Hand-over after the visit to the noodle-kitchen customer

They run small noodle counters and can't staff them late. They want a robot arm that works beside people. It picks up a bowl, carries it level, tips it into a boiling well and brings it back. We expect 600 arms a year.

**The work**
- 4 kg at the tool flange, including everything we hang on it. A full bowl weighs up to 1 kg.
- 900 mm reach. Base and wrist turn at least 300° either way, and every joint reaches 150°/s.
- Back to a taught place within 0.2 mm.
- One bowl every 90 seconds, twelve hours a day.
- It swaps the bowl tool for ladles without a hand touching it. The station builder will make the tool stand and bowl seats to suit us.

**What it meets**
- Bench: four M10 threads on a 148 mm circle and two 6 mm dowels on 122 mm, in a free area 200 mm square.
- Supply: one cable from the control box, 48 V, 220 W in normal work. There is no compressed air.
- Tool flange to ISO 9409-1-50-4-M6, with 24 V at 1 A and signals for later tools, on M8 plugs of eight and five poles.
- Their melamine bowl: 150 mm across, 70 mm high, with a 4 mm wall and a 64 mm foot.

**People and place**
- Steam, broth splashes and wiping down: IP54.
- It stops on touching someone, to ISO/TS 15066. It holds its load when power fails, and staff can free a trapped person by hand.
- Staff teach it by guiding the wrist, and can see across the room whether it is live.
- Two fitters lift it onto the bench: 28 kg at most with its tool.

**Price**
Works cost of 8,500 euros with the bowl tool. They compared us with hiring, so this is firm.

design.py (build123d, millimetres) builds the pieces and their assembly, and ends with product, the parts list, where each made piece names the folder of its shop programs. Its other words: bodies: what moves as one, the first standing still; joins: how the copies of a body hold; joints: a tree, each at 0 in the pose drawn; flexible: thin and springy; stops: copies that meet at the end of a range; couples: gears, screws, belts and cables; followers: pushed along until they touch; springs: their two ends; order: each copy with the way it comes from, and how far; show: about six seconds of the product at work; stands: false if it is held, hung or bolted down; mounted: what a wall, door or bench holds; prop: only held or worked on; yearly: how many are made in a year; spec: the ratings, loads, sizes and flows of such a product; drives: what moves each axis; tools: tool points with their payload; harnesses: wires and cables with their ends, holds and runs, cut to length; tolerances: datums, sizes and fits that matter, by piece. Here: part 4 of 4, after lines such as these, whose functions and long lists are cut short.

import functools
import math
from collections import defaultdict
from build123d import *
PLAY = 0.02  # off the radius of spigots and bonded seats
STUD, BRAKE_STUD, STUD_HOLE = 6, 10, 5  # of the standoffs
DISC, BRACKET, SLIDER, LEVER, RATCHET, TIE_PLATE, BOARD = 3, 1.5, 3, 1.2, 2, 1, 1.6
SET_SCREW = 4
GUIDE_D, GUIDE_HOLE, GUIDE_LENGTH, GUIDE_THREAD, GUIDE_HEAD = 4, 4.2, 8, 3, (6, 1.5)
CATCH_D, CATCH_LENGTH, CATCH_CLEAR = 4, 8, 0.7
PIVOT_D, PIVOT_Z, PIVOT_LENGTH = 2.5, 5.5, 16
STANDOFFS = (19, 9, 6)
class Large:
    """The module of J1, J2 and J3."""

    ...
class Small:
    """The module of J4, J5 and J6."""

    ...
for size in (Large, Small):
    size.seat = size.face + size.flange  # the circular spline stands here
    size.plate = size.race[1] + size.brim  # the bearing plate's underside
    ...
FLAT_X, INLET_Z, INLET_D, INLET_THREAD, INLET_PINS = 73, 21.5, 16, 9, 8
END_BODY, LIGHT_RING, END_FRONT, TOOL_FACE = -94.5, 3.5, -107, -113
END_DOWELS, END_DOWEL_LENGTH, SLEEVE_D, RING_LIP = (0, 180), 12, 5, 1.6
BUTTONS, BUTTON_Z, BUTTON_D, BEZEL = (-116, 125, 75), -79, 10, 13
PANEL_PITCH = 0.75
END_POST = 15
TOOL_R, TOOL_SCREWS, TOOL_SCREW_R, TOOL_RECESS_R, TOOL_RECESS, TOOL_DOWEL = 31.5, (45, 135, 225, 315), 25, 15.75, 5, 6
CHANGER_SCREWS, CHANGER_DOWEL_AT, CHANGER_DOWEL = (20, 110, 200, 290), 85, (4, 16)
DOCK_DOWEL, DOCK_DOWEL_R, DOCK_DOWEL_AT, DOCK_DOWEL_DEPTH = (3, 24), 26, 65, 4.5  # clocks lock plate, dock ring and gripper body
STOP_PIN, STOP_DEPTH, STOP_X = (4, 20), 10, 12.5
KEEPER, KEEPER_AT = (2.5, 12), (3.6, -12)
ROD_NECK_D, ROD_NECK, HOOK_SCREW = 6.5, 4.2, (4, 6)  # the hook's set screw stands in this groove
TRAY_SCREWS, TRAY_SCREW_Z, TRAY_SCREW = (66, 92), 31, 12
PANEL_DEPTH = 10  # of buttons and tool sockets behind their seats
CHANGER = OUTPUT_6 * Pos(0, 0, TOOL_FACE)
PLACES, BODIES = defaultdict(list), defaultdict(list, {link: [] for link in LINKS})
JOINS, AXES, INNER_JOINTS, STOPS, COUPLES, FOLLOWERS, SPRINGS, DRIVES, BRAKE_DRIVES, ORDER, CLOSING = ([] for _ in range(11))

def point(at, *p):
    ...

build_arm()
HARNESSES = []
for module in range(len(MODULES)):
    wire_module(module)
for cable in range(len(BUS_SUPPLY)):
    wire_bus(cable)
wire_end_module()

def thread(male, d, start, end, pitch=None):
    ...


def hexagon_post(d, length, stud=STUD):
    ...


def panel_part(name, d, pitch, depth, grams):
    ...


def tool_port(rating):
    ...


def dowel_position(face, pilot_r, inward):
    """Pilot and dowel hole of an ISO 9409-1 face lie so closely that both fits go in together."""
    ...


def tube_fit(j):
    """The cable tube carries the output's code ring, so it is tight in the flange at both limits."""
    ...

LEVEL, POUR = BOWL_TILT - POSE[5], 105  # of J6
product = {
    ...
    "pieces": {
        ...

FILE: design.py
        "Guide pin": {"bought": f"low-head shoulder screw {GUIDE_D} x {GUIDE_LENGTH}, M{GUIDE_THREAD}", "material": "alloy steel 42CrMo4", "finish": "blackened steel",
                      "threads": [thread(True, GUIDE_THREAD, (0, 0, 0), (0, 0, -DISC))]},
        "Catch pin": {"bought": f"hardened dowel pin {CATCH_D} x {CATCH_LENGTH}, 60 HRC, to ISO 8734", "material": "bearing steel 100Cr6", "finish": "steel"},
        "Pivot pin": {"bought": f"ISO2338 {PIVOT_D}x{PIVOT_LENGTH}"},
        "End standoff": hexagon_post(2.5, END_POST),
        "Brake standoff": hexagon_post(2.5, STANDOFFS[0], BRAKE_STUD),
        "Board standoff": hexagon_post(2.5, STANDOFFS[1]),
        "Top standoff": hexagon_post(2.5, STANDOFFS[2]),
        "Tie mount": {"bought": "cable tie saddle for two M3 screws", "material": "PA6", "finish": "white plastic"},
        "Cover stud": {"bought": "STUD M3x8", "finish": "stainless steel"},
        "Lock nut": {"bought": "ISO10511 M3"},
        "Button": panel_part("sealed push button M10, 24 V 0.1 A, with solder lugs", BUTTON_D, PANEL_PITCH, PANEL_DEPTH, 5),
        "Digital socket": tool_port("8 pins, 30 V 1.5 A"),
        "Analogue socket": tool_port("5 pins, 30 V 3 A"),
        "Robot cable socket": panel_part("hybrid panel socket M16, 48 V 16 A, two data pairs and two stop lines, with gasket and leads", INLET_D, 1.5, INLET_THREAD, 30),
        "Disc springs": {"bought": "four stainless disc springs in series, 10 across, 0.4 thick, 170 N as fitted", "material": "stainless spring steel 301", "finish": "stainless steel",
                         "flexible": True},
        # All screws and standoffs have a locking patch, and the button screws a six-lobe drive
        "Button screw": {"bought": "ISO7380 M3x6", "finish": "stainless steel"},
        "Sealing washer": {"bought": "NYLON M3", "finish": "white plastic"},
        "Solenoid screw": {"bought": "ISO4762 M2x4"},
        "Bush screw": {"bought": "ISO4762 M2x5"},
        "Set screw": {"bought": f"ISO4026 M2x{SET_SCREW}"},
        "Tie plate screw": {"bought": "ISO4762 M2.5x5"},
        "Flange screw": {"bought": "ISO4762 M3x16", "finish": "stainless steel"},
        "Flange sleeve": {"bought": f"spacer sleeve {SLEEVE_D} x 3.2 x {LIGHT_RING}", "material": "stainless steel 303", "finish": "stainless steel"},
        "Flange dowel": {"bought": f"ISO2338 {Small.dowel}x{END_DOWEL_LENGTH}"},
        "Adapter screw": {"bought": "ISO4762 M6x10", "finish": "stainless steel"},
        "Bayonet screw": {"bought": "ISO4762 M4x16", "finish": "stainless steel"},
        "Lock plate screw": {"bought": "ISO4762 M4x30", "finish": "stainless steel"},
        "Hook screw": {"bought": "ISO4026 M{}x{}".format(*HOOK_SCREW), "finish": "stainless steel"},
        "Tray screw": {"bought": f"ISO4762 M4x{TRAY_SCREW}", "finish": "stainless steel"},
        "Tool dowel": {"bought": f"ISO2338 {TOOL_DOWEL}x12"},
        **{name: {"bought": "ISO2338 {}x{}".format(*size), "finish": "stainless steel"}
           for name, size in (("Changer dowel", CHANGER_DOWEL), ("Dock dowel", DOCK_DOWEL), ("Keeper pin", KEEPER), ("Stop pin", STOP_PIN))},
    },
    "bodies": dict(BODIES),
    "joins": JOINS,
    "joints": AXES + INNER_JOINTS,
    "stops": STOPS,
    "couples": COUPLES,
    "followers": FOLLOWERS,
    "springs": SPRINGS,
    "drives": DRIVES + BRAKE_DRIVES,
    "tools": [{"on": "Tool flange-1", "at": point(CHANGER, 0, 0, 0), "payload_kg": 4}],  # changer, hook and bowl are part of these 4 kg
    "tolerances": {"Tool flange": dowel_position(TOOL_FACE, TOOL_RECESS_R, 1), "Adapter": dowel_position(0, TOOL_RECESS_R - PLAY, -1), **tube_fit(Large), **tube_fit(Small)},
    "harnesses": HARNESSES,
    "order": ORDER,
    "stands": False,
    "mounted": ["Base-1"],
    "show": [{"light": True, "seconds": 0.3},
             {"move": {"J2": -8, "J3": -22, "J4": 41, "J6": LEVEL}, "seconds": 1},
             {"move": {"J1": 55, "J2": 18, "J3": -42, "J4": 35, "J5": 40}, "seconds": 1.4},
             {"move": {"J6": LEVEL - POUR}, "seconds": 1},
             {"move": {"J6": LEVEL}, "seconds": 0.8},
             {"move": {f"J{k}": 0 for k in range(1, 7)}, "seconds": 1.6}],
    "spec": {"grams": 23700, "volts": 48, "watts": 220, "ip": 54, "mates": [["Tool flange-1", "PCD 50"]],
             "loads": [{"on": "Tool flange-1", "newtons": 40}, {"on": "Bowl tray-1", "newtons": 10}]},
}
